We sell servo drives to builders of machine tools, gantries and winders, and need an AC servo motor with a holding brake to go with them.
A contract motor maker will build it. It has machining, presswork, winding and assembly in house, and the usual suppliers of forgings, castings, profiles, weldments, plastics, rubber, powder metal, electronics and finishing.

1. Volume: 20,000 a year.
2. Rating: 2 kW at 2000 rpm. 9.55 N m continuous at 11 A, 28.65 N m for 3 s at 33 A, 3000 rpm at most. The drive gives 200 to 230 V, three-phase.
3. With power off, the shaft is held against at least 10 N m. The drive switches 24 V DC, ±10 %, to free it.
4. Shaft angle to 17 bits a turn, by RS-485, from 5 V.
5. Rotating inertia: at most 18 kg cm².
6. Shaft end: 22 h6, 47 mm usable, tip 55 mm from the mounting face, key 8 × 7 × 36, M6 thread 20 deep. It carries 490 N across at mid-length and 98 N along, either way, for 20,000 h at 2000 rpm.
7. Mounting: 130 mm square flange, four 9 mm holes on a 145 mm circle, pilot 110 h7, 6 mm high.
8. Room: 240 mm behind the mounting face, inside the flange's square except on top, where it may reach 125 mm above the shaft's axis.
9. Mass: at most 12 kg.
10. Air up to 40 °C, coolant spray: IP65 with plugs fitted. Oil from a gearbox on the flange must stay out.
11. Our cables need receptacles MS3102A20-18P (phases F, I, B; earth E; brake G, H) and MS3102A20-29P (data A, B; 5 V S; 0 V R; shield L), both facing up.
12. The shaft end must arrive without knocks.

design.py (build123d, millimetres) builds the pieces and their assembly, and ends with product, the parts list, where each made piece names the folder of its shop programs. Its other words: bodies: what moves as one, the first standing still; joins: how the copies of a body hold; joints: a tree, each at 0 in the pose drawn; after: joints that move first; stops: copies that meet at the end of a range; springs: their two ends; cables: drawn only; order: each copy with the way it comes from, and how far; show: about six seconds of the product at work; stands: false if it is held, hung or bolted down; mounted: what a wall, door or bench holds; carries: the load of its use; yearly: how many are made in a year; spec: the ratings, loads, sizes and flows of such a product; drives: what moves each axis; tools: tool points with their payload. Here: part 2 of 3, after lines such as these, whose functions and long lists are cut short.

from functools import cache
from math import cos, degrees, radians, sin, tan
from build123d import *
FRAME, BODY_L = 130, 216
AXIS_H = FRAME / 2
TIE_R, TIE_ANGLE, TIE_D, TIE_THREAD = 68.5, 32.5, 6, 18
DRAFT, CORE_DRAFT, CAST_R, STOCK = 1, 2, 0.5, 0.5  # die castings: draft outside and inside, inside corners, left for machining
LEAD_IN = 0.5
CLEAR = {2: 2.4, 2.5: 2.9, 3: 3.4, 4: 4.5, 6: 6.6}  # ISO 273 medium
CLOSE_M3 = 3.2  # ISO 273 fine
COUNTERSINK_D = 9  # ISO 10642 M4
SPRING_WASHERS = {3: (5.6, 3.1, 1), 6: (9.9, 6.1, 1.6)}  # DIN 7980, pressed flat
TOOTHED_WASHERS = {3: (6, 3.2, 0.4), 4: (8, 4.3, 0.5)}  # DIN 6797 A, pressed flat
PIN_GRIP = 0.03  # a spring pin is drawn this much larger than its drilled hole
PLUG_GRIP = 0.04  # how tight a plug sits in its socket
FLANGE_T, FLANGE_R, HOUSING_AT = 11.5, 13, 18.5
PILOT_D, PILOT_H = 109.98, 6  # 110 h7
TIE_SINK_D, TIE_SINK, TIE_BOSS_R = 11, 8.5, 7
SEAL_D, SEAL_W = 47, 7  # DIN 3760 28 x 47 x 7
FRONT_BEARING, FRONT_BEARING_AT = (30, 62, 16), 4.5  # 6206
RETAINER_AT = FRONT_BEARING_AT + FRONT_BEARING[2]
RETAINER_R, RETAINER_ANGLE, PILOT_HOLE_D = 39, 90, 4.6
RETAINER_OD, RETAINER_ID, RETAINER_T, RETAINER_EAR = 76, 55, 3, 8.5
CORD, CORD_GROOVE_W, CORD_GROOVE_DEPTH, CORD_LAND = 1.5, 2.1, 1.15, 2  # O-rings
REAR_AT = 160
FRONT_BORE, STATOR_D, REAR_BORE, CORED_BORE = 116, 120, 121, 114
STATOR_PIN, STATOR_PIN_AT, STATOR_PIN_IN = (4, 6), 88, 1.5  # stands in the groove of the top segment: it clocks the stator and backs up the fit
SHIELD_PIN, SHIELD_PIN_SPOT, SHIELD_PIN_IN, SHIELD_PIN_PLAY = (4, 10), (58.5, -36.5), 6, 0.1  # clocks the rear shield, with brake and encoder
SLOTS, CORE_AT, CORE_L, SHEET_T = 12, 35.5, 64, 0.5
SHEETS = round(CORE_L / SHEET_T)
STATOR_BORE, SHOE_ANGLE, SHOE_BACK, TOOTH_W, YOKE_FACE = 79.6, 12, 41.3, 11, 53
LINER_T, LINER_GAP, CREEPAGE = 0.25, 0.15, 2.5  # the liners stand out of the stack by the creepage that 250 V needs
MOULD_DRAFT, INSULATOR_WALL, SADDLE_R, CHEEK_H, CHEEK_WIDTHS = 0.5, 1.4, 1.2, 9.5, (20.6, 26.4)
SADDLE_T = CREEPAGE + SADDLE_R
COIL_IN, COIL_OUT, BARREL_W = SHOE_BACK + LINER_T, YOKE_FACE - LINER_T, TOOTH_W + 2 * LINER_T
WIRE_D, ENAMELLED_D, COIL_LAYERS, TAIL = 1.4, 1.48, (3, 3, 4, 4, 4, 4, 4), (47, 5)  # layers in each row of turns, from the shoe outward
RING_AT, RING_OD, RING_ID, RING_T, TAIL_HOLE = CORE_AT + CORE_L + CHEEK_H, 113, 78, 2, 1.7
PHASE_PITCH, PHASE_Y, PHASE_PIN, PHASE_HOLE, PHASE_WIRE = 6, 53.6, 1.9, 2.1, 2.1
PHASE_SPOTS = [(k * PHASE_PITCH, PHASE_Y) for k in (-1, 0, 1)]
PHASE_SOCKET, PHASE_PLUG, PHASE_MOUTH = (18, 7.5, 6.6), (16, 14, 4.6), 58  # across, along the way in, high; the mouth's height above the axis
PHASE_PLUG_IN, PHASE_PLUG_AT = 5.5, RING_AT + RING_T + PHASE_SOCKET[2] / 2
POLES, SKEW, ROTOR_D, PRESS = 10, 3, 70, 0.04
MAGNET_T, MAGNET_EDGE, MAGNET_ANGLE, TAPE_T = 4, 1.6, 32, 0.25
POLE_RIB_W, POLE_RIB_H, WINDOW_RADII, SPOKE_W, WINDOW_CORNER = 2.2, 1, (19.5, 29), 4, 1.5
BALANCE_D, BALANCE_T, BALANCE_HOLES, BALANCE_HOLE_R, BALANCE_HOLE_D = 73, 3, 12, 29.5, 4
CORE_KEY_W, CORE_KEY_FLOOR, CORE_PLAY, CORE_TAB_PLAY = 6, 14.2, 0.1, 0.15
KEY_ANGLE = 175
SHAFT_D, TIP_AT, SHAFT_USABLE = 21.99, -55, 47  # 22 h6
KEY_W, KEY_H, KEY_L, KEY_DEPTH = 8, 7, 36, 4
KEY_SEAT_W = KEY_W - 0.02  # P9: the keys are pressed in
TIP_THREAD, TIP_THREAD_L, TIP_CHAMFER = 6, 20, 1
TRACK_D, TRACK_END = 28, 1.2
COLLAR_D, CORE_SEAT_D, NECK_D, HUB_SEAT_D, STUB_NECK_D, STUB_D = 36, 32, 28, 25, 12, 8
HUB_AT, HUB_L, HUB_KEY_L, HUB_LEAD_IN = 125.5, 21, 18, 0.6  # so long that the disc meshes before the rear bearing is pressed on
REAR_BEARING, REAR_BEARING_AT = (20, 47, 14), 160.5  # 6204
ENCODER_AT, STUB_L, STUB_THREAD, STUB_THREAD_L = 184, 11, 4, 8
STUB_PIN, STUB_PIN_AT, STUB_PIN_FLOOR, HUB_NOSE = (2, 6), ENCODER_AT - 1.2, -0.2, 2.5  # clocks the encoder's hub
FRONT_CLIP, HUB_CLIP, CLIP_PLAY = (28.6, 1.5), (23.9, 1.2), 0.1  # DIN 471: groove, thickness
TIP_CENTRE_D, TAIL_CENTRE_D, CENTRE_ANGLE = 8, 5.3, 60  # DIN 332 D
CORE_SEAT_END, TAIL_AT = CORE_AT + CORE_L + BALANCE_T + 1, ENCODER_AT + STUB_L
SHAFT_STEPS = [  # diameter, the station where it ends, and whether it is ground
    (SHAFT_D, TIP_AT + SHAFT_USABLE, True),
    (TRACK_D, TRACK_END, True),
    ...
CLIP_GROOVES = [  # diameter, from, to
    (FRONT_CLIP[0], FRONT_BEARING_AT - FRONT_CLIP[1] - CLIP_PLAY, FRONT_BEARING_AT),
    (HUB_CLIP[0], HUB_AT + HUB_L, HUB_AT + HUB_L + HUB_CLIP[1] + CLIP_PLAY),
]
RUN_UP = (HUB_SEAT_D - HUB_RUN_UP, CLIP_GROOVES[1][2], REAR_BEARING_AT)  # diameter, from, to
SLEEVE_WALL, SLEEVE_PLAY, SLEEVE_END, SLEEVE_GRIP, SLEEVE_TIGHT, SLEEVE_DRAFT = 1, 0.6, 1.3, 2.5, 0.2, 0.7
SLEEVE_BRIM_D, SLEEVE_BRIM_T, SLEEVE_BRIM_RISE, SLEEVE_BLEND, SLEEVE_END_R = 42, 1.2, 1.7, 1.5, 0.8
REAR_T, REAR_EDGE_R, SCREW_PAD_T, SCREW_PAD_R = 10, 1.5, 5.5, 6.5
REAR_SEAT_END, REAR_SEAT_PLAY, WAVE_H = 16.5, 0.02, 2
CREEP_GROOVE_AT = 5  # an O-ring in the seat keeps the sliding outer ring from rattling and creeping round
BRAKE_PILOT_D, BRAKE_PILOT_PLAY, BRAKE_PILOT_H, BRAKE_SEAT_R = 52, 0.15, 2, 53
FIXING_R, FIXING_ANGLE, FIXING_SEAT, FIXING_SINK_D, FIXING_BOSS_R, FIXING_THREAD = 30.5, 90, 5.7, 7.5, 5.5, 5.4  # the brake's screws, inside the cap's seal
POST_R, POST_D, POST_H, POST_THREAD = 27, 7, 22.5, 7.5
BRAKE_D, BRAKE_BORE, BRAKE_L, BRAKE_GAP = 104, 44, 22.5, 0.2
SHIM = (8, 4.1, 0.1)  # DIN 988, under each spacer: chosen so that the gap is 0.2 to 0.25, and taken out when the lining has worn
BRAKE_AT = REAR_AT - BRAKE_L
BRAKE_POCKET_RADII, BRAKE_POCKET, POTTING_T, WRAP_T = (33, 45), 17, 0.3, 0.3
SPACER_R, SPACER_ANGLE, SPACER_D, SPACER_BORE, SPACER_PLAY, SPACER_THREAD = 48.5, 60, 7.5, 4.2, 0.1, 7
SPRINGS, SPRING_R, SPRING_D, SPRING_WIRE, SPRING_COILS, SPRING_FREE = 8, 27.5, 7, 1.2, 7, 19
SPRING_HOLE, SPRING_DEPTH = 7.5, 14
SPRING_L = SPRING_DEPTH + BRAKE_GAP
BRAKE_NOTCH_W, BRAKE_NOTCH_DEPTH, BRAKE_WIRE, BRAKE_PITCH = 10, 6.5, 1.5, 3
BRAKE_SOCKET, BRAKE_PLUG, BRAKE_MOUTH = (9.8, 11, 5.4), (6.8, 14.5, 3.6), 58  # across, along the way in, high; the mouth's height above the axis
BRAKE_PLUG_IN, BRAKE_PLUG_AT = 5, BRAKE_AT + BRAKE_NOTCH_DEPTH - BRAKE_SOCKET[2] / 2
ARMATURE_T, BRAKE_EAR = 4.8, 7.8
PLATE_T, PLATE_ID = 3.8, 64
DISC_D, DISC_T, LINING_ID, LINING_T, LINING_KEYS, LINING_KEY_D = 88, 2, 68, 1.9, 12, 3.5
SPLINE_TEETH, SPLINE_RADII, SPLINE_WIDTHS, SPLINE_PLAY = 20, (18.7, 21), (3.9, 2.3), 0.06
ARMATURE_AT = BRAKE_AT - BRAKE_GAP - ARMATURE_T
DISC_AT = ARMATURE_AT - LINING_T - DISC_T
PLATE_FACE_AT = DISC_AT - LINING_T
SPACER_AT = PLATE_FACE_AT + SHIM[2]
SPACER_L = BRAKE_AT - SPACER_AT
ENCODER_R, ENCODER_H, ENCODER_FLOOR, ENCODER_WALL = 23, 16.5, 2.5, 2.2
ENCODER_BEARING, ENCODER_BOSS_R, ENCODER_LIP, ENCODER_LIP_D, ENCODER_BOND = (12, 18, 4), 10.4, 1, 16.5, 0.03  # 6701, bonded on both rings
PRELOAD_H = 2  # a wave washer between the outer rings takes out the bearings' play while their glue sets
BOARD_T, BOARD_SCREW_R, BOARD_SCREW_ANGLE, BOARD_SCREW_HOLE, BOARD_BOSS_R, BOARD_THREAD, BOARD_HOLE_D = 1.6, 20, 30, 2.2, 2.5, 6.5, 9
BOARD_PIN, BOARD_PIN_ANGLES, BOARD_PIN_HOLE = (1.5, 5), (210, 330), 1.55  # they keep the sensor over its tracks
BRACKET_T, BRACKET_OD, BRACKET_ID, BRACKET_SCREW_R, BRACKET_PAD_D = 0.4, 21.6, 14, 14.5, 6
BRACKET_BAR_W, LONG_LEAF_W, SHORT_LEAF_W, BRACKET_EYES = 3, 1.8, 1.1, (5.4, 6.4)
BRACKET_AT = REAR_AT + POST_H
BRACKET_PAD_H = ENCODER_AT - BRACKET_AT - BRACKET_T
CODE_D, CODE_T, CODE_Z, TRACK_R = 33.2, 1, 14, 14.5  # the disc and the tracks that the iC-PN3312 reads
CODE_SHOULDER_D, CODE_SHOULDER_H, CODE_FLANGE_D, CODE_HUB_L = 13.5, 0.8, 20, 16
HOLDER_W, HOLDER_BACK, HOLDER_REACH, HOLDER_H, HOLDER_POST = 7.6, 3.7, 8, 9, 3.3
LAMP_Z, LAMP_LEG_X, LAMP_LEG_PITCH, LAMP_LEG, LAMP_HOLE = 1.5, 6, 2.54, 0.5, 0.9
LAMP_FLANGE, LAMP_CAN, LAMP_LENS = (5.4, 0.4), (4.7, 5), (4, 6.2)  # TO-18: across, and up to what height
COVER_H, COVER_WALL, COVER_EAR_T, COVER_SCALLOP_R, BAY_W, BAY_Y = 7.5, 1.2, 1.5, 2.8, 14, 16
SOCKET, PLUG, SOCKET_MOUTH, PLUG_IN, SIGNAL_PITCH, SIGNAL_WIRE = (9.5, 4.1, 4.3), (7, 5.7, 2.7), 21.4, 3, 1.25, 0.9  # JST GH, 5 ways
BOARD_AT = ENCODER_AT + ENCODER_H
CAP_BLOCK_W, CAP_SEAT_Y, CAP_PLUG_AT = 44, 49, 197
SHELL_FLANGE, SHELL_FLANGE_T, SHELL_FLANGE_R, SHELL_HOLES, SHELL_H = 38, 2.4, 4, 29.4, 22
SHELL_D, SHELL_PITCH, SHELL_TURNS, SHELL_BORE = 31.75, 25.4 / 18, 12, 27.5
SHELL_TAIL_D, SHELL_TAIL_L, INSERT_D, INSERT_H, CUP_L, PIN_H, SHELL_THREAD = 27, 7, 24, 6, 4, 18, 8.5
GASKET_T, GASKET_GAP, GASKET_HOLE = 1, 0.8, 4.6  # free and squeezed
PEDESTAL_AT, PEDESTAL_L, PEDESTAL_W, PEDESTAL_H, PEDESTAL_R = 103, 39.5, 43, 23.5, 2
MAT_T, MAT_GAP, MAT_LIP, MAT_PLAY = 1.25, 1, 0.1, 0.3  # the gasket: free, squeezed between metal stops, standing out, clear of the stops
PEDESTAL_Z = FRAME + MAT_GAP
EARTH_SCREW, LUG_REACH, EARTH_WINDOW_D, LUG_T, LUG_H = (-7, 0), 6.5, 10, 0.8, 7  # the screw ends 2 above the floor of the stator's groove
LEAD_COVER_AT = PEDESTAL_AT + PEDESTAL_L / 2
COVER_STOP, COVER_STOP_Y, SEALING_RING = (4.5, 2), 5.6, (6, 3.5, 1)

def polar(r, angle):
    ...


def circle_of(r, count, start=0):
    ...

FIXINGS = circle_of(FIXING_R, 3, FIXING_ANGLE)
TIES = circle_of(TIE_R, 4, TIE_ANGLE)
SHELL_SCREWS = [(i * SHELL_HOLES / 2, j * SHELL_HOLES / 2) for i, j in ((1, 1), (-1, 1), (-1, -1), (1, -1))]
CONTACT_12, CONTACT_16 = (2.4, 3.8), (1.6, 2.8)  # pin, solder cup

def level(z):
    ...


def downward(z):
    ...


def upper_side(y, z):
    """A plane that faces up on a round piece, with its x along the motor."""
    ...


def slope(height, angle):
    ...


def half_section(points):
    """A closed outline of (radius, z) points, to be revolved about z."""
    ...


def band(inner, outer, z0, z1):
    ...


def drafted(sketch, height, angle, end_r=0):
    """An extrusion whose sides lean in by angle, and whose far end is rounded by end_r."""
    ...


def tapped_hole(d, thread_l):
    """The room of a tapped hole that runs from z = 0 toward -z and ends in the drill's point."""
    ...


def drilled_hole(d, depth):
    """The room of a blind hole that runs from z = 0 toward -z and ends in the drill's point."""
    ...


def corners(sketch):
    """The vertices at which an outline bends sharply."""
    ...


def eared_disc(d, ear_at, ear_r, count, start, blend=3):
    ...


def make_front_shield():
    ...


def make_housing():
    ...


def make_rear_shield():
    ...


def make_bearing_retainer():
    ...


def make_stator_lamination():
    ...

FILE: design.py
def make_tooth_insulator():
    """An end cap: a hollow saddle between two cheeks, which sits between the ends of the liners. The stack's end is z = 0."""
    middle, length, wall = (SHOE_BACK + YOKE_FACE) / 2, YOKE_FACE - SHOE_BACK, INSULATOR_WALL
    with BuildPart() as insulator:
        with BuildSketch():
            with Locations((middle, 0)):
                Rectangle(length + wall, TOOTH_W)
        extrude(amount=SADDLE_T, taper=MOULD_DRAFT)
        fillet(insulator.edges().group_by(Axis.Z)[-1].filter_by(Axis.X), SADDLE_R)
        with BuildSketch():
            for x, width in zip((SHOE_BACK - wall / 2, YOKE_FACE + wall / 2), CHEEK_WIDTHS):
                with Locations((x, 0)):
                    Rectangle(wall, width)
        extrude(amount=CHEEK_H, taper=MOULD_DRAFT)
        fillet(insulator.edges().group_by(Axis.Z)[-1].filter_by(Axis.X), 4)
        with BuildSketch(mode=Mode.PRIVATE) as hollow:
            with Locations((middle, 0)):
                RectangleRounded(length, TOOTH_W - 2 * wall, 1)
        add(drafted(hollow.sketch, SADDLE_T - wall, DRAFT, CAST_R), mode=Mode.SUBTRACT)
    return insulator.part


def half_slot(inset, flank_inset):
    inner, outer, tooth = SHOE_BACK + inset, YOKE_FACE - inset, TOOTH_W / 2 + inset
    return [(inner, tooth), (outer, tooth), *[(x, slope(x, 180 / SLOTS) - LINER_GAP - flank_inset) for x in (outer, inner)]]


def make_slot_liner():
    """Closes one side of a coil off from the iron, the slot's mouth and the next phase."""
    # Its two flaps stand open for winding and are then folded over each other; they are drawn as one double wall
    with BuildPart() as liner:
        with BuildSketch():
            Polygon(*half_slot(0, 0), align=None)
            Polygon(*half_slot(LINER_T, 2 * LINER_T), align=None, mode=Mode.SUBTRACT)
        extrude(amount=CORE_L / 2 + CREEPAGE, both=True)
    return liner.part


def make_coil():
    """26 turns round one tooth, with both ends standing up to the connection ring."""
    # Each row of turns is drawn as one band
    row = (COIL_OUT - COIL_IN) / len(COIL_LAYERS)
    with BuildPart() as coil:
        for k, layers in enumerate(COIL_LAYERS):
            x = COIL_IN + k * row
            build = ENAMELLED_D * (1 + (layers - 1) * cos(radians(30)))
            with BuildPart():
                with BuildSketch(Plane.YZ.offset(x)):
                    RectangleRounded(BARREL_W + 2 * build, CORE_L + 2 * (SADDLE_T + build), SADDLE_R + build)
                turns = extrude(amount=row)
                chamfer([e for face in turns.faces().filter_by(Axis.X) for e in face.edges()], WIRE_D / 3)
        with BuildSketch(Plane.YZ):
            RectangleRounded(BARREL_W, CORE_L + 2 * SADDLE_T, SADDLE_R)
        extrude(amount=COIL_OUT + 1, mode=Mode.SUBTRACT)
        with BuildSketch(level(CORE_L / 2 + CHEEK_H / 2)):
            with Locations(TAIL, (TAIL[0], -TAIL[1])):
                Circle(WIRE_D / 2)
        extrude(amount=CHEEK_H / 2 + RING_T + 1)
    return coil.part


TOOTH_ANGLES = [360 * k / SLOTS for k in range(SLOTS)]
TAIL_SPOTS = [tuple(Vector(TAIL[0], side * TAIL[1]).rotate(Axis.Z, angle))[:2] for angle in TOOTH_ANGLES for side in (-1, 1)]


def make_connection_ring():
    with BuildPart() as ring:
        with BuildSketch():
            Circle(RING_OD / 2)
            Circle(RING_ID / 2, mode=Mode.SUBTRACT)
            for spots, hole in ((TAIL_SPOTS, TAIL_HOLE), (PHASE_SPOTS, PHASE_HOLE)):
                with Locations(spots):
                    Circle(hole / 2, mode=Mode.SUBTRACT)
        extrude(amount=RING_T)
    return ring.part


def make_phase_socket():
    with BuildPart() as socket:
        add(make_socket(PHASE_SOCKET, PHASE_PLUG, PHASE_PLUG_IN))
        with Locations([(x, y - PHASE_MOUTH) for x, y in PHASE_SPOTS]):
            Cylinder(PHASE_PIN / 2, RING_T, align=(Align.CENTER, Align.CENTER, Align.MAX))
    return socket.part


# ---------------------------------------------------------------- rotor
def shaft_profile(stock=0):
    """(radius, station) from tip to tail, with stock on what is ground; every step that something slides onto has a lead-in."""
    points, start, before = [], TIP_AT, 0
    for (d, end, ground), (following, _, _) in zip(SHAFT_STEPS, SHAFT_STEPS[1:] + [(0, None, None)]):
        more, lead_in = stock * ground, LEAD_IN if before else TIP_CHAMFER
        points += [(d / 2 - lead_in, start), (d / 2 + more, start + lead_in + more)] if d > before else [(d / 2 + more, start)]
        points += [(d / 2 + more, end - LEAD_IN - more), (d / 2 - LEAD_IN, end)] if d > following else [(d / 2 + more, end)]
        start, before = end, d
    return points


def centre_depth(mouth):
    return mouth / 2 / tan(radians(CENTRE_ANGLE / 2))


KEYWAYS = [  # width, floor from the axis, from, to
    (KEY_SEAT_W, SHAFT_D / 2 - KEY_DEPTH, TIP_AT - KEY_W, TIP_AT + KEY_L),
    (CORE_KEY_W, CORE_KEY_FLOOR, CORE_AT - CORE_KEY_W / 2 + 0.2, CORE_SEAT_END + CORE_KEY_W),
    (KEY_SEAT_W, HUB_SEAT_D / 2 - KEY_DEPTH, HUB_AT + (HUB_L - HUB_KEY_L) / 2, HUB_AT + (HUB_L + HUB_KEY_L) / 2),
]


def make_shaft():
    with BuildPart() as shaft:
        revolve(half_section([(0, TIP_AT), *shaft_profile(), (0, TAIL_AT)]), Axis.Z)
        for d, start, end in [*CLIP_GROOVES, RUN_UP]:
            revolve(band(d / 2, COLLAR_D / 2, start, end), Axis.Z, mode=Mode.SUBTRACT)
        for width, floor, start, end in KEYWAYS:
            with BuildSketch(Plane.YZ.offset(floor)):
                with Locations((0, (start + end) / 2)):
                    SlotOverall(end - start, width, rotation=90)
            extrude(amount=KEY_H, mode=Mode.SUBTRACT)
        with Locations(Plane((STUB_D / 2, 0, STUB_PIN_AT), z_dir=(1, 0, 0))):
            add(drilled_hole(STUB_PIN[0], STUB_D / 2 - STUB_PIN_FLOOR), mode=Mode.SUBTRACT)
        for end, thread, length, mouth in ((downward(TIP_AT), TIP_THREAD, TIP_THREAD_L, TIP_CENTRE_D), (level(TAIL_AT), STUB_THREAD, STUB_THREAD_L, TAIL_CENTRE_D)):
            with Locations(end):
                add(tapped_hole(thread, length), mode=Mode.SUBTRACT)
                Cone(0, mouth / 2, centre_depth(mouth), align=(Align.CENTER, Align.CENTER, Align.MAX), mode=Mode.SUBTRACT)
    return shaft.part


def rotor_outline():
    """The poles stand half the skew off the key tab, so that the second row is the same lamination turned over."""
    with BuildSketch() as outline:
        Circle(ROTOR_D / 2)
        with PolarLocations(ROTOR_D / 2, POLES, SKEW / 2 + 180 / POLES):
            Rectangle(2 * POLE_RIB_H, POLE_RIB_W)
        with BuildSketch(mode=Mode.SUBTRACT) as windows:
            Circle(WINDOW_RADII[1])
            Circle(WINDOW_RADII[0], mode=Mode.SUBTRACT)
            with PolarLocations(ROTOR_D / 4, POLES, SKEW / 2 + 180 / POLES):
                Rectangle(ROTOR_D / 2, SPOKE_W, mode=Mode.SUBTRACT)
            fillet(corners(windows.sketch), WINDOW_CORNER)
        Circle((CORE_SEAT_D + CORE_PLAY) / 2, mode=Mode.SUBTRACT)
        with Locations((CORE_KEY_FLOOR + 0.2, 0)):
            Rectangle(CORE_KEY_W / 2, CORE_KEY_W - CORE_TAB_PLAY, align=(Align.MIN, Align.CENTER))
    return outline.sketch


def make_rotor_lamination():
    with BuildPart() as lamination:
        extrude(rotor_outline(), SHEET_T)
    return lamination.part


def make_magnet():
    inner, half = ROTOR_D / 2, MAGNET_ANGLE / 2
    with BuildPart() as magnet:
        with BuildSketch():
            with BuildLine():
                ThreePointArc(polar(inner, -half), (inner, 0), polar(inner, half))
                ThreePointArc(polar(inner + MAGNET_EDGE, -half), (inner + MAGNET_T, 0), polar(inner + MAGNET_EDGE, half))
                for angle in (-half, half):
                    Line(polar(inner, angle), polar(inner + MAGNET_EDGE, angle))
            make_face()
        extrude(amount=CORE_L / 2, dir=(0, 0, 1))
    return magnet.part


def make_tube(outer_d, inner_d, length):
    with BuildPart() as tube:
        with BuildSketch():
            Circle(outer_d / 2)
            Circle(inner_d / 2, mode=Mode.SUBTRACT)
        extrude(amount=length)
    return tube.part


def make_retaining_tape():
    return make_tube(ROTOR_D + 2 * (MAGNET_T + TAPE_T), ROTOR_D + 2 * MAGNET_T, CORE_L)


def make_balance_plate():
    with BuildPart() as plate:
        with BuildSketch():
            Circle(BALANCE_D / 2)
            Circle((CORE_SEAT_D - PRESS) / 2, mode=Mode.SUBTRACT)
            with PolarLocations(BALANCE_HOLE_R, BALANCE_HOLES):
                Circle(BALANCE_HOLE_D / 2, mode=Mode.SUBTRACT)
        extrude(amount=BALANCE_T)
    return plate.part


def keyhole(grow):
    """The outline of the shaft's end with its key."""
    with BuildSketch() as outline:
        Circle(SHAFT_D / 2 + grow)
        reach = SHAFT_D / 2 - KEY_DEPTH + KEY_H + max(grow, 0.1)
        RectangleRounded(reach, KEY_W + 2 * max(grow, 0.05), max(grow, 0.1) * 0.8 + 0.2, align=(Align.MIN, Align.CENTER))
    return outline.sketch


def make_shipping_sleeve():
    """From the shaft's tip; a short tight band at the closed end holds it on."""
    mouth, knee, rim = SHAFT_USABLE - 0.3, TRACK_D / 2 + 0.5, SLEEVE_BRIM_D / 2
    with BuildPart() as sleeve:
        add(drafted(downward(mouth - 0.5) * keyhole(SLEEVE_PLAY + SLEEVE_WALL), mouth - 0.5 + SLEEVE_END, SLEEVE_DRAFT, SLEEVE_END_R))
        under = [(SHAFT_D / 2, mouth), (knee, mouth), (rim, mouth + SLEEVE_BRIM_RISE)]
        revolve(half_section(under + [(r, z - SLEEVE_BRIM_T) for r, z in reversed(under)]), Axis.Z)
        with BuildPart():  # the blend from tube to brim
            tube_r, brim_z = SHAFT_D / 2 + SLEEVE_PLAY + SLEEVE_WALL, mouth - SLEEVE_BRIM_T
            revolve(band(0, tube_r + SLEEVE_BLEND - 0.1, brim_z - SLEEVE_BLEND, brim_z), Axis.Z)
            with Locations((0, 0, brim_z - SLEEVE_BLEND)):
                Torus(tube_r + SLEEVE_BLEND - 0.1, SLEEVE_BLEND, mode=Mode.SUBTRACT)
        extrude(downward(SHAFT_USABLE + 1) * keyhole(SLEEVE_PLAY + 0.05), SHAFT_USABLE + 1 - SLEEVE_GRIP, taper=SLEEVE_DRAFT, mode=Mode.SUBTRACT)
        extrude(keyhole(-SLEEVE_TIGHT), SLEEVE_GRIP, mode=Mode.SUBTRACT)
    return sleeve.part


# ---------------------------------------------------------------- brake
BRAKE_RECESS = BRAKE_PILOT_H + 0.5
SPRING_ANGLE = 180 / SPRINGS


def make_brake_body():
    """The magnet body, from its pole face."""
    bore, outer, recess = BRAKE_BORE / 2, BRAKE_D / 2, BRAKE_PILOT_D / 2
    with BuildPart() as body:
        revolve(half_section([(bore, 0), (outer, 0), (outer, BRAKE_L), (recess + LEAD_IN, BRAKE_L), (recess, BRAKE_L - LEAD_IN), (recess, BRAKE_L - BRAKE_RECESS), (bore, BRAKE_L - BRAKE_RECESS)]), Axis.Z)
        revolve(band(*BRAKE_POCKET_RADII, 0, BRAKE_POCKET), Axis.Z, mode=Mode.SUBTRACT)
        with PolarLocations(SPRING_R, SPRINGS, SPRING_ANGLE):
            Hole(SPRING_HOLE / 2, SPRING_DEPTH)
        with Locations((0, SPACER_R)):
            Box(BRAKE_NOTCH_W, BRAKE_POCKET, 2 * BRAKE_NOTCH_DEPTH, mode=Mode.SUBTRACT)
        with Locations(level(BRAKE_L)), Locations(FIXINGS):
            add(tapped_hole(4, FIXING_THREAD), mode=Mode.SUBTRACT)
        with Locations(downward(0)), PolarLocations(SPACER_R, 3, SPACER_ANGLE):
            add(tapped_hole(4, SPACER_THREAD), mode=Mode.SUBTRACT)
    return body.part


COIL_WRAP = (BRAKE_POCKET_RADII[0] + POTTING_T, BRAKE_POCKET_RADII[1] - POTTING_T, 2 * POTTING_T, BRAKE_POCKET)
BRAKE_COIL = (COIL_WRAP[0] + WRAP_T, COIL_WRAP[1] - WRAP_T, COIL_WRAP[2] + WRAP_T, COIL_WRAP[3] - WRAP_T)


def make_brake_coil():
    with BuildPart() as coil:
        revolve(band(*BRAKE_COIL), Axis.Z)
    return coil.part


def brake_tail_ways():
    with BuildPart() as ways:
        with BuildSketch(upper_side(BRAKE_COIL[1] - WRAP_T, BRAKE_PLUG_AT - BRAKE_AT)):
            with GridLocations(0, BRAKE_PITCH, 1, 2):
                Circle(BRAKE_WIRE / 2)
        extrude(amount=BRAKE_WIRE)
    return ways.part


def make_coil_wrap():
    """Two half-lapped layers of tape all round the brake coil; its sleeved ends come out at the top."""
    with BuildPart() as wrap:
        revolve(band(*COIL_WRAP), Axis.Z)
        revolve(band(*BRAKE_COIL), Axis.Z, mode=Mode.SUBTRACT)
        add(brake_tail_ways(), mode=Mode.SUBTRACT)
    return wrap.part


def make_brake_potting():
    with BuildPart() as potting:
        revolve(band(*BRAKE_POCKET_RADII, POTTING_T, BRAKE_POCKET), Axis.Z)
        revolve(band(*COIL_WRAP), Axis.Z, mode=Mode.SUBTRACT)
        add(brake_tail_ways(), mode=Mode.SUBTRACT)
    return potting.part


def make_brake_spring():
    # Drawn as the room that its coils take when fitted
    return make_tube(SPRING_D, SPRING_D - 2 * SPRING_WIRE, SPRING_L)


def make_brake_armature():
    with BuildPart() as armature:
        with BuildSketch():
            add(eared_disc(BRAKE_D, SPACER_R, BRAKE_EAR, 3, SPACER_ANGLE))
            Circle(BRAKE_BORE / 2, mode=Mode.SUBTRACT)
            with PolarLocations(SPACER_R, 3, SPACER_ANGLE):
                Circle((SPACER_D + SPACER_PLAY) / 2, mode=Mode.SUBTRACT)
        extrude(amount=ARMATURE_T)
    return armature.part

def make_brake_plate():
    with BuildPart() as plate:
        with BuildSketch():
            add(eared_disc(DISC_D, SPACER_R, BRAKE_EAR, 3, SPACER_ANGLE))
            Circle(PLATE_ID / 2, mode=Mode.SUBTRACT)
            with PolarLocations(SPACER_R, 3, SPACER_ANGLE):
                Circle(CLEAR[4] / 2, mode=Mode.SUBTRACT)
        extrude(amount=PLATE_T)
    return plate.part


def make_brake_spacer(length=SPACER_L):
    return make_tube(SPACER_D, SPACER_BORE, length)


def spline_outline(play):
    root, tip = SPLINE_RADII[0] + 2 * play, SPLINE_RADII[1] + 2 * play
    with BuildSketch() as outline:
        Circle(root)
        with PolarLocations(root - 0.3, SPLINE_TEETH):
            foot, crest, height = SPLINE_WIDTHS[0] / 2 + play, SPLINE_WIDTHS[1] / 2 + play / 2, tip - root + 0.3
            Polygon((0, -foot), (height, -crest), (height, crest), (0, foot), align=None)
    return outline.sketch


LINING_KEY_SPOTS = circle_of((DISC_D + LINING_ID) / 4, LINING_KEYS)


def make_brake_disc():
    with BuildPart() as disc:
        with BuildSketch():
            Circle(DISC_D / 2)
            add(spline_outline(SPLINE_PLAY), mode=Mode.SUBTRACT)
            with Locations(LINING_KEY_SPOTS):
                Circle(LINING_KEY_D / 2, mode=Mode.SUBTRACT)
        extrude(amount=DISC_T)
    return disc.part


def make_brake_lining(thickness=LINING_T):
    """Both friction rings, pressed on the disc in one and keyed through its holes."""
    with BuildPart() as lining:
        for start in (-thickness, DISC_T):
            revolve(band(LINING_ID / 2, DISC_D / 2, start, start + thickness), Axis.Z)
        with BuildSketch():
            with Locations(LINING_KEY_SPOTS):
                Circle(LINING_KEY_D / 2)
        extrude(amount=DISC_T)
    return lining.part


HUB_KEYWAY_TOP, HUB_KEYWAY_W = HUB_SEAT_D / 2 + 3.3, KEY_W + 0.01  # DIN 6885, JS9


def brake_hub_blank(bore):
    with BuildPart() as hub:
        with BuildSketch():
            add(spline_outline(0))
            Circle(bore / 2, mode=Mode.SUBTRACT)
            Rectangle(HUB_KEYWAY_TOP, HUB_KEYWAY_W, align=(Align.MIN, Align.CENTER), mode=Mode.SUBTRACT)
        extrude(amount=HUB_L)
    return hub.part


HUB_CHAMFER = [(SPLINE_RADII[1] - HUB_LEAD_IN, HUB_L), (SPLINE_RADII[1] + HUB_LEAD_IN, HUB_L - 2 * HUB_LEAD_IN)]  # leads the disc on


def make_brake_hub():
    with BuildPart() as hub:
        add(brake_hub_blank(HUB_SEAT_D))
        revolve(half_section([*HUB_CHAMFER, (HUB_CHAMFER[1][0], HUB_L)]), Axis.Z, mode=Mode.SUBTRACT)
    return hub.part


# ---------------------------------------------------------------- encoder
ENCODER_BOSS_H = ENCODER_LIP + 2 * ENCODER_BEARING[2] + PRELOAD_H
ENCODER_SEAT_R = (ENCODER_BEARING[1] + ENCODER_BOND) / 2
ENCODER_SEAT = [(ENCODER_SEAT_R + 0.3, ENCODER_BOSS_H), (ENCODER_SEAT_R, ENCODER_BOSS_H - 0.3), (ENCODER_SEAT_R, ENCODER_LIP), (ENCODER_LIP_D / 2, ENCODER_LIP), (ENCODER_LIP_D / 2, 0)]
BOARD_SCREWS = circle_of(BOARD_SCREW_R, 3, BOARD_SCREW_ANGLE)
BOARD_PINS = [polar(BOARD_SCREW_R, angle) for angle in BOARD_PIN_ANGLES]
BRACKET_SCREWS, WING_SCREWS = circle_of(BRACKET_SCREW_R, 2, 90), circle_of(POST_R, 2)


@cache
def encoder_housing_casting():
    with BuildPart() as housing:
        with BuildSketch():
            Circle(ENCODER_R + slope(ENCODER_H, DRAFT))
        extrude(amount=ENCODER_H, taper=DRAFT)
        with BuildSketch(downward(ENCODER_H), mode=Mode.PRIVATE) as room:
            Circle(ENCODER_R - ENCODER_WALL)
            with Locations([Rot(0, 0, -angle) * Pos(BOARD_SCREW_R + BOARD_BOSS_R, 0) for angle in (*range(BOARD_SCREW_ANGLE, 360, 120), *BOARD_PIN_ANGLES)]):
                SlotCenterToCenter(2 * BOARD_BOSS_R, 2 * BOARD_BOSS_R - 0.6, mode=Mode.SUBTRACT)
            Rectangle(ENCODER_R + 2, HOLDER_W + 1, align=(Align.MIN, Align.CENTER))
        add(drafted(room.sketch, ENCODER_H - ENCODER_FLOOR, DRAFT * 1.5), mode=Mode.SUBTRACT)
        revolve(half_section([(0, ENCODER_FLOOR), (ENCODER_BOSS_R + 0.3, ENCODER_FLOOR), (ENCODER_BOSS_R, ENCODER_BOSS_H), (0, ENCODER_BOSS_H)]), Axis.Z)
        with BuildSketch(downward(0)):
            with Locations(BRACKET_SCREWS):
                Circle(BRACKET_PAD_D / 2)
        extrude(amount=BRACKET_PAD_H, taper=5)
        revolve(half_section([(0, 0), (ENCODER_LIP_D / 2 - STOCK, 0), (ENCODER_LIP_D / 2, ENCODER_BOSS_H), (0, ENCODER_BOSS_H)]), Axis.Z, mode=Mode.SUBTRACT)
    return housing.part


def make_encoder_housing():
    with BuildPart() as housing:
        add(encoder_housing_casting())
        revolve(half_section([(0, ENCODER_BOSS_H), *ENCODER_SEAT, (0, 0)]), Axis.Z, mode=Mode.SUBTRACT)
        with Locations(level(ENCODER_H)), Locations(BOARD_SCREWS):
            add(tapped_hole(2, BOARD_THREAD), mode=Mode.SUBTRACT)
        with Locations(level(ENCODER_H)), Locations(BOARD_PINS):
            add(drilled_hole(BOARD_PIN[0], BOARD_PIN[1] - BOARD_T), mode=Mode.SUBTRACT)
        with Locations(BRACKET_SCREWS):
            Hole(2.5 / 2, ENCODER_FLOOR + 1)
    return housing.part


CODE_SEAT_R, CODE_SPIGOT_R = (ENCODER_BEARING[0] - ENCODER_BOND) / 2, ENCODER_BEARING[0] / 2 - 0.02
ENCODER_HUB_PROFILE = [
    (CODE_SEAT_R - 0.3, -HUB_NOSE), (CODE_SEAT_R, 0.3 - HUB_NOSE), (CODE_SEAT_R, ENCODER_BOSS_H), (CODE_SHOULDER_D / 2, ENCODER_BOSS_H), (CODE_SHOULDER_D / 2, ENCODER_BOSS_H + CODE_SHOULDER_H),
    (CODE_FLANGE_D / 2, ENCODER_BOSS_H + CODE_SHOULDER_H), (CODE_FLANGE_D / 2, CODE_Z), (CODE_SPIGOT_R, CODE_Z), (CODE_SPIGOT_R, CODE_HUB_L - 0.3), (CODE_SPIGOT_R - 0.3, CODE_HUB_L),
]
ENCODER_HUB_BORE = [(STUB_D / 2 + 0.3, -HUB_NOSE), (STUB_D / 2, 0.3 - HUB_NOSE), (STUB_D / 2, STUB_L), (CLEAR[STUB_THREAD] / 2, STUB_L), (CLEAR[STUB_THREAD] / 2, CODE_HUB_L)]
HUB_NOTCH_W = STUB_PIN[0] + 0.1


def make_encoder_hub():
    with BuildPart() as hub:
        revolve(half_section(ENCODER_HUB_PROFILE + ENCODER_HUB_BORE[::-1]), Axis.Z)
        Box(CODE_FLANGE_D, HUB_NOTCH_W, HUB_NOSE, align=(Align.MIN, Align.CENTER, Align.MAX), mode=Mode.SUBTRACT)
    return hub.part


def make_code_disc():
    return make_tube(CODE_D, ENCODER_BEARING[0], CODE_T)


LEG_WAY_W, LEG_WAY_H, LEG_WAY_X = LAMP_LEG_PITCH + 1.4, 1.2, LAMP_LEG_X - 0.7


def make_lamp_holder():
    """Holds the lamp under the disc's tracks, and leads its legs past the disc's rim to the board."""
    with BuildPart() as holder:
        with BuildSketch():
            with Locations((-HOLDER_BACK, 0)):
                Rectangle(HOLDER_BACK + HOLDER_REACH, HOLDER_W, align=(Align.MIN, Align.CENTER))
            with Locations((LEG_WAY_X, 0)):
                Rectangle(HOLDER_REACH, LEG_WAY_W, align=(Align.MIN, Align.CENTER), mode=Mode.SUBTRACT)
        extrude(amount=ENCODER_H - ENCODER_FLOOR, taper=MOULD_DRAFT)
        with BuildSketch(downward(ENCODER_H)):
            with Locations((HOLDER_POST, 0)):
                Rectangle(2 * HOLDER_REACH, 2 * HOLDER_W, align=(Align.MAX, Align.CENTER))
        extrude(amount=ENCODER_H - HOLDER_H, taper=DRAFT, mode=Mode.SUBTRACT)
        flange, can, seat = LAMP_FLANGE[0] / 2 + 0.05, LAMP_CAN[0] / 2 + 0.03, LAMP_Z + LAMP_FLANGE[1]
        revolve(half_section([(0, 0), (flange + 0.05, 0), (flange, seat), (can + 0.06, seat), (can, HOLDER_H), (0, HOLDER_H)]), Axis.Z, mode=Mode.SUBTRACT)
        Box(HOLDER_REACH, LEG_WAY_W - 0.4, LEG_WAY_H, align=(Align.MIN, Align.CENTER, Align.MIN), mode=Mode.SUBTRACT)
    return holder.part


def make_lamp():
    """An LED in a metal can, whose lens makes its light parallel; with its legs formed, on the holder's origin."""
    (flange, flange_h), (can, can_h), (lens, lens_h) = ((d / 2, LAMP_Z + h) for d, h in (LAMP_FLANGE, LAMP_CAN, LAMP_LENS))
    with BuildPart() as lamp:
        with BuildSketch(Plane.XZ):
            with BuildLine():
                Polyline((0, lens_h), (0, LAMP_Z), (flange, LAMP_Z), (flange, flange_h), (can, flange_h), (can, can_h), (lens, can_h))
                TangentArc((0, lens_h), (lens, can_h), tangent=(1, 0))
            make_face()
        revolve(axis=Axis.Z)
        half, top = LAMP_LEG / 2, ENCODER_H - ENCODER_FLOOR + BOARD_T + 1
        for side in (-1, 1):
            with BuildSketch(Plane.XZ.offset(side * LAMP_LEG_PITCH / 2)):
                Polygon((-half, LAMP_Z), (-half, 0.4), (LAMP_LEG_X + half, 0.4), (LAMP_LEG_X + half, top), (LAMP_LEG_X - half, top), (LAMP_LEG_X - half, 0.4 + LAMP_LEG), (half, 0.4 + LAMP_LEG), (half, LAMP_Z), align=None)
            extrude(amount=half, both=True)
    return lamp.part


LAMP_SPOTS = [(TRACK_R + LAMP_LEG_X, side * LAMP_LEG_PITCH / 2) for side in (-1, 1)]


def make_encoder_board():
    with BuildPart() as board:
        with BuildSketch():
            Circle(ENCODER_R)
            Circle(BOARD_HOLE_D / 2, mode=Mode.SUBTRACT)
            with Locations(BOARD_SCREWS):
                Circle(BOARD_SCREW_HOLE / 2, mode=Mode.SUBTRACT)
            with Locations(BOARD_PINS):
                Circle(BOARD_PIN_HOLE / 2, mode=Mode.SUBTRACT)
            with Locations(LAMP_SPOTS):
                Circle(LAMP_HOLE / 2, mode=Mode.SUBTRACT)
        extrude(amount=BOARD_T)
    return board.part


def cover_outline(inset=0, scallops=True):
    """The socket stands outside the cover, in an open bay where a finger reaches the plug's latch."""
    with BuildSketch() as outline:
        Circle(ENCODER_R - inset)
        with Locations((0, BAY_Y - inset)):
            RectangleRounded(BAY_W + 2 * inset, ENCODER_R, 1 + inset, align=(Align.CENTER, Align.MIN), mode=Mode.SUBTRACT)
        if scallops:
            with PolarLocations(BOARD_SCREW_R + 3, 3, BOARD_SCREW_ANGLE):
                SlotCenterToCenter(6, 2 * (COVER_SCALLOP_R + inset), mode=Mode.SUBTRACT)
    return outline.sketch


def make_encoder_cover():
    with BuildPart() as cover:
        add(drafted(cover_outline(), COVER_H, DRAFT))
        extrude(cover_outline(scallops=False), COVER_EAR_T)
        add(drafted(cover_outline(COVER_WALL), COVER_H - COVER_WALL, DRAFT), mode=Mode.SUBTRACT)
        Hole(BOARD_HOLE_D / 2, COVER_H)
        with Locations(BOARD_SCREWS):
            Hole(CLEAR[2] / 2, COVER_EAR_T)
    return cover.part


def make_encoder_bracket():
    """A plate spring that yields along and across the axis (150 N/mm at most), but not round it (850 N m/rad).

    Each end of its bar carries two leaves at right angles: a short one to the shield and a long one to the encoder.
    """
    knee = (POST_R, BRACKET_SCREW_R)
    with BuildPart() as bracket:
        with BuildSketch() as outline:
            Circle(BRACKET_OD / 2)
            SlotCenterPoint((0, 0), knee, BRACKET_BAR_W)
            with PolarLocations(0, 2):
                with Locations(knee):
                    Rectangle(POST_R, LONG_LEAF_W, align=(Align.MAX, Align.CENTER))
                    Rectangle(SHORT_LEAF_W, BRACKET_SCREW_R, align=(Align.CENTER, Align.MAX))
            for spots, eye in zip((BRACKET_SCREWS, WING_SCREWS), BRACKET_EYES):
                with Locations(spots):
                    Circle(eye / 2)
            fillet(corners(outline.sketch), 0.6)
            Circle(BRACKET_ID / 2, mode=Mode.SUBTRACT)
            for spots, thread in ((BRACKET_SCREWS, 2.5), (WING_SCREWS, 3)):
                with Locations(spots):
                    Circle(CLEAR[thread] / 2, mode=Mode.SUBTRACT)
        extrude(amount=BRACKET_T)
    return bracket.part


# ---------------------------------------------------------------- bought parts
def shank(d, length):
    return [(d / 2, 0), (d / 2, 0.1 * d - length), (0.4 * d, -length), (0, -length)]


def make_cap_screw(d, length):
    """ISO 4762."""
    head, key = {3: (5.5, 2.5), 4: (7, 3), 6: (10, 5)}[d]
    with BuildPart() as screw:
        revolve(half_section([(0, d), (0.45 * head, d), (head / 2, 0.9 * d), (head / 2, 0), *shank(d, length)]), Axis.Z)
        with BuildSketch(level(d)):
            RegularPolygon(key / 2, 6, major_radius=False)
        extrude(amount=-0.55 * d, mode=Mode.SUBTRACT)
    return screw.part


def make_pan_screw(d, length):
    """ISO 7045."""
    head, height = {2: (4, 1.6), 2.5: (5, 2.1), 3: (5.6, 2.4), 4: (8, 3.1)}[d]
    with BuildPart() as screw:
        with BuildSketch(Plane.XZ) as section:
            add(Plane.XZ.to_local_coords(half_section([(0, height), (head / 2, height), (head / 2, 0), *shank(d, length)])))
            fillet(section.vertices().group_by(Axis.Y)[-1].sort_by(Axis.X)[-1], 0.55 * height)
        revolve(axis=Axis.Z)
        with BuildSketch(level(height)):
            Rectangle(d, d / 4)
            Rectangle(d / 4, d)
        extrude(amount=-0.6 * height, mode=Mode.SUBTRACT)
    return screw.part


def make_countersunk_screw(length):
    """ISO 10642 M4."""
    with BuildPart() as screw:
        revolve(half_section([(0, 0), (COUNTERSINK_D / 2, 0), (2, 2 - COUNTERSINK_D / 2), *shank(4, length)[1:]]), Axis.Z)
        with BuildSketch():
            RegularPolygon(1.25, 6, major_radius=False)
        extrude(amount=-1.8, mode=Mode.SUBTRACT)
    return screw.part


def make_spring_washer(thread):
    outer, bore, thickness = SPRING_WASHERS[thread]
    with BuildPart() as washer:
        add(make_tube(outer, bore, thickness))
        Box(outer, thread / 10, 2 * thickness, align=(Align.MIN, Align.CENTER, Align.CENTER), mode=Mode.SUBTRACT)
    return washer.part


def make_toothed_washer(thread):
    outer, bore, thickness = TOOTHED_WASHERS[thread]
    with BuildPart() as washer:
        add(make_tube(outer, bore, thickness))
        with PolarLocations(outer / 2, 8):
            Box((outer - bore) / 2, outer / 8, 2 * thickness, mode=Mode.SUBTRACT)
    return washer.part


def make_spring_pin(d, length):
    """ISO 8752; its slit is closed in the hole."""
    r, bore, lead_in = (d + PIN_GRIP) / 2, 0.3 * d, 0.1 * d
    with BuildPart() as pin:
        revolve(half_section([(bore, 0), (r - lead_in, 0), (r, 1.5 * lead_in), (r, length - 1.5 * lead_in), (r - lead_in, length), (bore, length)]), Axis.Z)
    return pin.part


def plug_outline(plug, less=0):
    """Two corners are cut off, so that it goes in one way up only."""
    with BuildSketch() as outline:
        Rectangle(plug[0] - less, plug[2] - less)
        chamfer(outline.vertices().group_by(Axis.Y)[-1], plug[2] / 4)
    return outline.sketch


def make_socket(size, plug, depth):
    """Stands on z = 0, with its mouth at y = 0."""
    # The contacts and latches of plugs and sockets are left out
    with BuildPart() as socket:
        Box(*size, align=(Align.CENTER, Align.MAX, Align.MIN))
        extrude(Pos(0, 0, size[2] / 2) * (Plane.XZ * plug_outline(plug, PLUG_GRIP)), depth, dir=(0, -1, 0), mode=Mode.SUBTRACT)
    return socket.part


def make_plug(size, ways, pitch, wire_d):
    """From its nose at y = 0."""
    with BuildPart() as plug:
        extrude(Plane.XZ * plug_outline(size), size[1], dir=(0, 1, 0))
        with Locations(Plane.XZ.offset(-size[1])), GridLocations(pitch, 0, ways, 1):
            Hole(wire_d / 2, 2)
    return plug.part


def make_earth_lug():
    with BuildPart() as lug:
        with BuildSketch():
            Circle(4)
            Rectangle(4, LUG_REACH, align=(Align.CENTER, Align.MAX))
            Circle(4.3 / 2, mode=Mode.SUBTRACT)
        extrude(amount=LUG_T)
        with Locations((0, -LUG_REACH)):
            Cylinder(2, LUG_H, align=(Align.CENTER, Align.CENTER, Align.MIN))
        with Locations((0, -LUG_REACH, LUG_H)):
            Hole(PHASE_WIRE / 2, LUG_H - 2)
    return lug.part


def race_d(bearing):
    bore, outer, _ = bearing
    return bore + 0.32 * (outer - bore)


def make_inner_ring(bearing):
    return make_tube(race_d(bearing) - 0.04, bearing[0], bearing[2])


def make_outer_ring(bearing):
    """With its balls and both seals, which lie a little below the faces."""
    bore, outer, width = bearing
    inner, land, edge = race_d(bearing) / 2, outer / 2 - 0.14 * (outer - bore), 0.3
    with BuildPart() as ring:
        side = [(inner, edge), (land, edge), (land, 0), (outer / 2 - edge, 0), (outer / 2, edge)]
        revolve(half_section(side + [(r, width - z) for r, z in reversed(side)]), Axis.Z)
    return ring.part


def make_circlip(groove_d, thickness):
    with BuildPart() as clip:
        with BuildSketch():
            with Locations((-0.7, 0)):
                Circle(groove_d / 2 + 2.6)
            with Locations([polar(groove_d / 2 + 2.3, angle) for angle in (-13, 13)]):
                Circle(2.4)
                Circle(1, mode=Mode.SUBTRACT)
            Circle(groove_d / 2, mode=Mode.SUBTRACT)
            Rectangle(groove_d, 2.4, align=(Align.MIN, Align.CENTER), mode=Mode.SUBTRACT)
        extrude(amount=thickness)
    return clip.part


def make_wave_washer(bore, outer, thickness, waves, room):
    # Drawn 0.2 higher than its room
    rise = (room + 0.2 - thickness) / 2
    with BuildPart() as washer:
        rims = [Edge.make_spline([Vector(*polar(d / 2, a), rise * (1 + cos(radians(waves * a))) - 0.1) for a in range(0, 360, 15)], periodic=True) for d in (bore, outer)]
        add(Solid.extrude(Face.make_surface_from_curves(*rims), (0, 0, thickness)))
    return washer.part


def make_o_ring(bore):
    with BuildPart() as ring:
        Torus((bore + CORD) / 2, CORD / 2)
    return ring.part


def make_oil_seal():
    """Its open side faces the driven gearbox, at z = 0."""
    outer, track = SEAL_D / 2 + 0.1, TRACK_D / 2
    with BuildPart() as seal:
        revolve(half_section([
            (outer, 0), (outer, SEAL_W - 0.6), (outer - 0.6, SEAL_W), (track + 1.5, SEAL_W), (track + 1, 3.5), (track - 0.1, 1.8),
            (track + 0.6, 0.6), (track + 3, 0.6), (track + 3, SEAL_W - 2), (outer - 2.6, SEAL_W - 2), (outer - 2.6, 0),
        ]), Axis.Z)
    return seal.part


def make_key(length, square_end=False):
    """DIN 6885, lying along z from 0, standing up along x."""
    with BuildPart() as key:
        with BuildSketch(Plane.YZ):
            with Locations((0, length / 2)):
                SlotOverall(length, KEY_W, rotation=90)
            if square_end:
                Rectangle(KEY_W, KEY_W, align=(Align.CENTER, Align.MIN))
        extrude(amount=KEY_H)
        chamfer(key.faces().sort_by(Axis.X)[-1].edges(), 0.3)
    return key.part


def shell_flange(hole_d):
    with BuildSketch() as outline:
        RectangleRounded(SHELL_FLANGE, SHELL_FLANGE, SHELL_FLANGE_R)
        with Locations(SHELL_SCREWS):
            Circle(hole_d / 2, mode=Mode.SUBTRACT)
    return outline.sketch


def make_receptacle_shell():
    # The coupling thread is drawn as rings
    crest, start = SHELL_D / 2, SHELL_H - 1.5 - SHELL_TURNS * SHELL_PITCH
    root = crest - 0.55 * SHELL_PITCH
    ridges = [point for k in range(SHELL_TURNS) for point in ((root, start + k * SHELL_PITCH), (crest, start + (k + 0.4) * SHELL_PITCH), (crest, start + (k + 0.6) * SHELL_PITCH))]
    with BuildPart() as shell:
        extrude(shell_flange(CLOSE_M3), SHELL_FLANGE_T)
        revolve(half_section([(0, -SHELL_TAIL_L), (SHELL_TAIL_D / 2, -SHELL_TAIL_L), (SHELL_TAIL_D / 2, 1), (root, 1), *ridges, (root, SHELL_H - 1.5), (root, SHELL_H - 0.3), (root - 0.3, SHELL_H), (0, SHELL_H)]), Axis.Z)
        with Locations((0, 0, SHELL_H)):
            CounterBoreHole(INSERT_D / 2, SHELL_BORE / 2, SHELL_H - INSERT_H)
        with Locations((SHELL_BORE / 2, 0, INSERT_H)):  # the key
            Box(2.2, 2.3, SHELL_H - INSERT_H - 1, align=(Align.CENTER, Align.CENTER, Align.MIN))
    return shell.part


def make_receptacle_insert(pins, heavy=""):
    with BuildPart() as insert:
        with BuildSketch(level(-SHELL_TAIL_L)):
            Circle(INSERT_D / 2)
            for name, spot in pins.items():
                with Locations(spot):
                    Circle((CONTACT_12 if name in heavy else CONTACT_16)[0] / 2, mode=Mode.SUBTRACT)
        extrude(amount=SHELL_TAIL_L + INSERT_H)
    return insert.part


def make_contact(pin_d, cup_d):
    pin, cup, end = pin_d / 2, cup_d / 2, -SHELL_TAIL_L - CUP_L
    with BuildPart() as contact:
        revolve(half_section([(0, PIN_H), (pin / 2, PIN_H), (pin, PIN_H - pin), (pin, -SHELL_TAIL_L), (cup, -SHELL_TAIL_L), (cup, end), (cup - 0.4, end), (cup - 0.4, end + CUP_L - 1), (0, end + CUP_L - 1)]), Axis.Z)
    return contact.part


def make_receptacle_gasket():
    with BuildPart() as gasket:
        with BuildSketch():
            add(shell_flange(GASKET_HOLE))
            Circle(SHELL_TAIL_D / 2 + 0.5, mode=Mode.SUBTRACT)
        extrude(amount=GASKET_T)
    return gasket.part


# ---------------------------------------------------------------- places
def on_axis(station, angle=0):
    return Pos(station, 0, AXIS_H) * Location(Plane.YZ) * Rot(0, 0, angle)


def on_shaft(station, angle=0):
    return on_axis(station, KEY_ANGLE + angle)


def around(station, spots, turned=False):
    return [on_axis(station) * Pos(*spot) * (OVER if turned else Location()) for spot in spots]


OVER = Rot(180, 0, 0)
SQUEEZE, MAT_SQUEEZE = (GASKET_T - GASKET_GAP) / 2, (MAT_T - MAT_GAP) / 2
ON_TOP, ON_PEDESTAL, ON_LEAD_COVER = Pos(PEDESTAL_AT, 0, FRAME), Pos(PEDESTAL_AT, 0, PEDESTAL_Z), Pos(LEAD_COVER_AT, 0, PEDESTAL_Z)
POWER_Z, SIGNAL_Z = PEDESTAL_Z + PEDESTAL_H + GASKET_GAP, AXIS_H + CAP_SEAT_Y + GASKET_GAP
POWER_SEAT, SIGNAL_SEAT = Pos(PEDESTAL_AT, 0, POWER_Z), Pos(CAP_PLUG_AT, 0, SIGNAL_Z)
LAMP_PLACE = on_axis(ENCODER_AT + ENCODER_FLOOR) * Pos(TRACK_R, 0)
WASHER_T, FOOT_WASHER_T, TOOTH_WASHER_T, SHELL_WASHER_T = SPRING_WASHERS[6][2], SPRING_WASHERS[3][2], TOOTHED_WASHERS[4][2], TOOTHED_WASHERS[3][2]
PHASE_PLUG_Y, BRAKE_PLUG_Y, PLUG_Y = PHASE_MOUTH - PHASE_PLUG_IN, BRAKE_MOUTH - BRAKE_PLUG_IN, SOCKET_MOUTH - PLUG_IN
PLUG_AT = BOARD_AT + BOARD_T + SOCKET[2] / 2
SPACERS = circle_of(SPACER_R, 3, SPACER_ANGLE)
ROW = SHEETS // 2
MAGNET_PLACES = [(CORE_AT + row * CORE_L / 2, 360 * k / POLES + SKEW * (0.5 - row)) for row in (0, 1) for k in range(POLES)]

if __name__ == "__main__":
    segment, insulator, coil, rotor_sheet, magnet = make_stator_lamination(), make_tooth_insulator(), make_coil(), make_rotor_lamination(), make_magnet()
    balance_plate, spring, spacer, shim = make_balance_plate(), make_brake_spring(), make_brake_spacer(), make_tube(*SHIM)
    small_inner, small_outer, washer = make_inner_ring(ENCODER_BEARING), make_outer_ring(ENCODER_BEARING), make_spring_washer(TIE_D)
    shell, shell_gasket, heavy_pin, light_pin = make_receptacle_shell(), make_receptacle_gasket(), make_contact(*CONTACT_12), make_contact(*CONTACT_16)
    m6x25, m6x20, m4x20, m4x10, m3x10 = (make_cap_screw(*size) for size in ((6, 25), (6, 20), (4, 20), (4, 10), (3, 10)))
    pan3x14, pan3x10, pan3x6, pan25x4, pan2x8 = (make_pan_screw(*size) for size in ((3, 14), (3, 10), (3, 6), (2.5, 4), (2, 8)))
    sunk4x12, board_pin, shell_washer = make_countersunk_screw(12), make_spring_pin(*BOARD_PIN), make_toothed_washer(3)
    liner, sealing_ring, foot_washer = make_slot_liner(), make_tube(*SEALING_RING), make_spring_washer(3)
    small_bearings = [ENCODER_AT + ENCODER_LIP + k * (ENCODER_BEARING[2] + PRELOAD_H) for k in (0, 1)]
    cord_middle = CORD_LAND + CORD_GROOVE_W / 2
    assembly = Compound(children=[
        on_axis(HOUSING_AT) * make_housing(),  # Housing-1
        on_axis(0) * make_front_shield(),  # Front shield-1
        on_axis(REAR_AT) * make_rear_shield(),  # Rear shield-1
        on_axis(REAR_AT - SHIELD_PIN_IN) * Pos(*SHIELD_PIN_SPOT) * make_spring_pin(*SHIELD_PIN),  # Shield pin-1
        Pos(STATOR_PIN_AT, 0, AXIS_H + STATOR_D / 2 - STATOR_PIN_IN) * make_spring_pin(*STATOR_PIN),  # Stator pin-1
        *[place * washer for place in around(TIE_SINK, TIES, True) + around(REAR_AT + SCREW_PAD_T, TIES)],  # Spring washer
        *[place * m6x25 for place in around(TIE_SINK - WASHER_T, TIES, True)],  # Front screw
        *[place * m6x20 for place in around(REAR_AT + SCREW_PAD_T + WASHER_T, TIES)],  # Rear screw
        on_axis(HOUSING_AT + cord_middle) * make_o_ring(113),  # Front O-ring-1
        on_axis(REAR_AT - cord_middle) * make_o_ring(118),  # Rear O-ring-1
        on_axis(-PILOT_H) * make_oil_seal(),  # Oil seal-1
        on_axis(FRONT_BEARING_AT) * make_outer_ring(FRONT_BEARING),  # Front bearing outer ring-1
        on_axis(FRONT_BEARING_AT) * make_inner_ring(FRONT_BEARING),  # Front bearing inner ring-1
        on_axis(RETAINER_AT) * make_bearing_retainer(),  # Bearing retainer-1
        *[place * sunk4x12 for place in around(RETAINER_AT + RETAINER_T, circle_of(RETAINER_R, 3, RETAINER_ANGLE))],  # Retainer screw
        on_axis(REAR_BEARING_AT) * make_outer_ring(REAR_BEARING),  # Rear bearing outer ring-1
        on_axis(REAR_BEARING_AT) * make_inner_ring(REAR_BEARING),  # Rear bearing inner ring-1
        on_axis(REAR_AT + REAR_SEAT_END - WAVE_H) * make_wave_washer(40, 46, 0.5, 4, WAVE_H),  # Wave washer-1
        on_axis(REAR_AT + CREEP_GROOVE_AT) * make_o_ring(46.5),  # Bearing O-ring-1
        *[on_axis(CORE_AT + k * SHEET_T, angle) * segment for angle in TOOTH_ANGLES for k in range(SHEETS)],  # Stator lamination
        *[on_axis(CORE_AT + CORE_L / 2, angle) * side * liner for angle in TOOTH_ANGLES for side in (Location(), OVER)],  # Slot liner
        *[place * insulator for angle in TOOTH_ANGLES for place in (on_axis(CORE_AT, angle) * OVER, on_axis(CORE_AT + CORE_L, angle))],  # Tooth insulator
        *[on_axis(CORE_AT + CORE_L / 2, angle) * coil for angle in TOOTH_ANGLES],  # Coil
        on_axis(RING_AT) * make_connection_ring(),  # Connection ring-1
        on_axis(RING_AT + RING_T) * Pos(0, PHASE_MOUTH) * make_phase_socket(),  # Phase socket-1
        on_axis(PHASE_PLUG_AT) * Pos(0, PHASE_PLUG_Y) * make_plug(PHASE_PLUG, 3, PHASE_PITCH, PHASE_WIRE),  # Phase plug-1
        on_shaft(0) * make_shaft(),  # Shaft-1
        on_shaft(STUB_PIN_AT) * Pos(STUB_PIN_FLOOR, 0) * Rot(0, 90, 0) * make_spring_pin(*STUB_PIN),  # Stub pin-1
        on_shaft(TIP_AT) * Pos(KEYWAYS[0][1], 0) * make_key(KEY_L, square_end=True),  # Shaft key-1
        on_shaft(TIP_AT) * make_shipping_sleeve(),  # Shipping sleeve-1
        on_shaft(FRONT_BEARING_AT - FRONT_CLIP[1]) * make_circlip(*FRONT_CLIP),  # Bearing circlip-1
        *[on_shaft(station) * balance_plate for station in (CORE_AT - BALANCE_T, CORE_AT + CORE_L)],  # Balance plate
        *[(on_shaft(CORE_AT + k * SHEET_T) if k < ROW else on_shaft(CORE_AT + (k + 1) * SHEET_T) * OVER) * rotor_sheet for k in range(SHEETS)],  # Rotor lamination

        *[on_shaft(*place) * magnet for place in MAGNET_PLACES],  # Magnet
        on_shaft(CORE_AT) * make_retaining_tape(),  # Retaining tape-1
        on_shaft(KEYWAYS[2][2]) * Pos(KEYWAYS[2][1], 0) * make_key(HUB_KEY_L),  # Hub key-1
        on_shaft(HUB_AT) * make_brake_hub(),  # Brake hub-1
        on_shaft(HUB_AT + HUB_L, 180) * make_circlip(*HUB_CLIP),  # Hub circlip-1
        on_shaft(DISC_AT) * make_brake_disc(),  # Brake disc-1
        on_shaft(DISC_AT) * make_brake_lining(),  # Brake lining-1
        on_axis(BRAKE_AT) * make_brake_body(),  # Brake body-1
        on_axis(BRAKE_AT) * make_brake_coil(),  # Brake coil-1
        on_axis(BRAKE_AT) * make_coil_wrap(),  # Coil wrap-1
        on_axis(BRAKE_AT) * make_brake_potting(),  # Brake potting-1
        on_axis(BRAKE_PLUG_AT - BRAKE_SOCKET[2] / 2) * Pos(0, BRAKE_MOUTH) * make_socket(BRAKE_SOCKET, BRAKE_PLUG, BRAKE_PLUG_IN),  # Brake socket-1
        on_axis(BRAKE_PLUG_AT) * Pos(0, BRAKE_PLUG_Y) * make_plug(BRAKE_PLUG, 2, BRAKE_PITCH, BRAKE_WIRE),  # Brake plug-1
        *[place * spring for place in around(BRAKE_AT - BRAKE_GAP, circle_of(SPRING_R, SPRINGS, SPRING_ANGLE))],  # Brake spring
        on_axis(ARMATURE_AT) * make_brake_armature(),  # Brake armature-1
        *[place * spacer for place in around(SPACER_AT, SPACERS)],  # Brake spacer
        *[place * shim for place in around(PLATE_FACE_AT, SPACERS)],  # Gap shim
        on_axis(PLATE_FACE_AT - PLATE_T) * make_brake_plate(),  # Brake plate-1
        *[place * m4x20 for place in around(PLATE_FACE_AT - PLATE_T, SPACERS, True)],  # Brake plate screw
        *[place * m4x10 for place in around(REAR_AT + FIXING_SEAT, FIXINGS)],  # Brake screw
        on_axis(ENCODER_AT) * make_encoder_housing(),  # Encoder housing-1
        *[on_axis(station) * small_outer for station in small_bearings],  # Encoder bearing outer ring
        *[on_axis(station) * small_inner for station in small_bearings],  # Encoder bearing inner ring
        on_axis(small_bearings[1] - PRELOAD_H) * make_wave_washer(15, 17.8, 0.2, 3, PRELOAD_H),  # Encoder wave washer-1
        on_shaft(ENCODER_AT) * make_encoder_hub(),  # Encoder hub-1
        on_shaft(ENCODER_AT + CODE_Z) * make_code_disc(),  # Code disc-1
        on_shaft(ENCODER_AT + CODE_HUB_L) * make_cap_screw(STUB_THREAD, 12),  # Encoder centre screw-1
        LAMP_PLACE * make_lamp_holder(),  # Lamp holder-1
        LAMP_PLACE * make_lamp(),  # Encoder lamp-1
        on_axis(BOARD_AT) * make_encoder_board(),  # Encoder board-1
        *[place * board_pin for place in around(BOARD_AT + BOARD_T - BOARD_PIN[1], BOARD_PINS)],  # Board pin
        on_axis(BOARD_AT + BOARD_T) * Pos(0, SOCKET_MOUTH) * make_socket(SOCKET, PLUG, PLUG_IN),  # Encoder socket-1
        on_axis(PLUG_AT) * Pos(0, PLUG_Y) * make_plug(PLUG, 5, SIGNAL_PITCH, SIGNAL_WIRE),  # Encoder plug-1
        on_axis(BOARD_AT + BOARD_T) * make_encoder_cover(),  # Encoder cover-1
        *[place * pan2x8 for place in around(BOARD_AT + BOARD_T + COVER_EAR_T, BOARD_SCREWS)],  # Board screw
        on_axis(BRACKET_AT) * make_encoder_bracket(),  # Encoder bracket-1
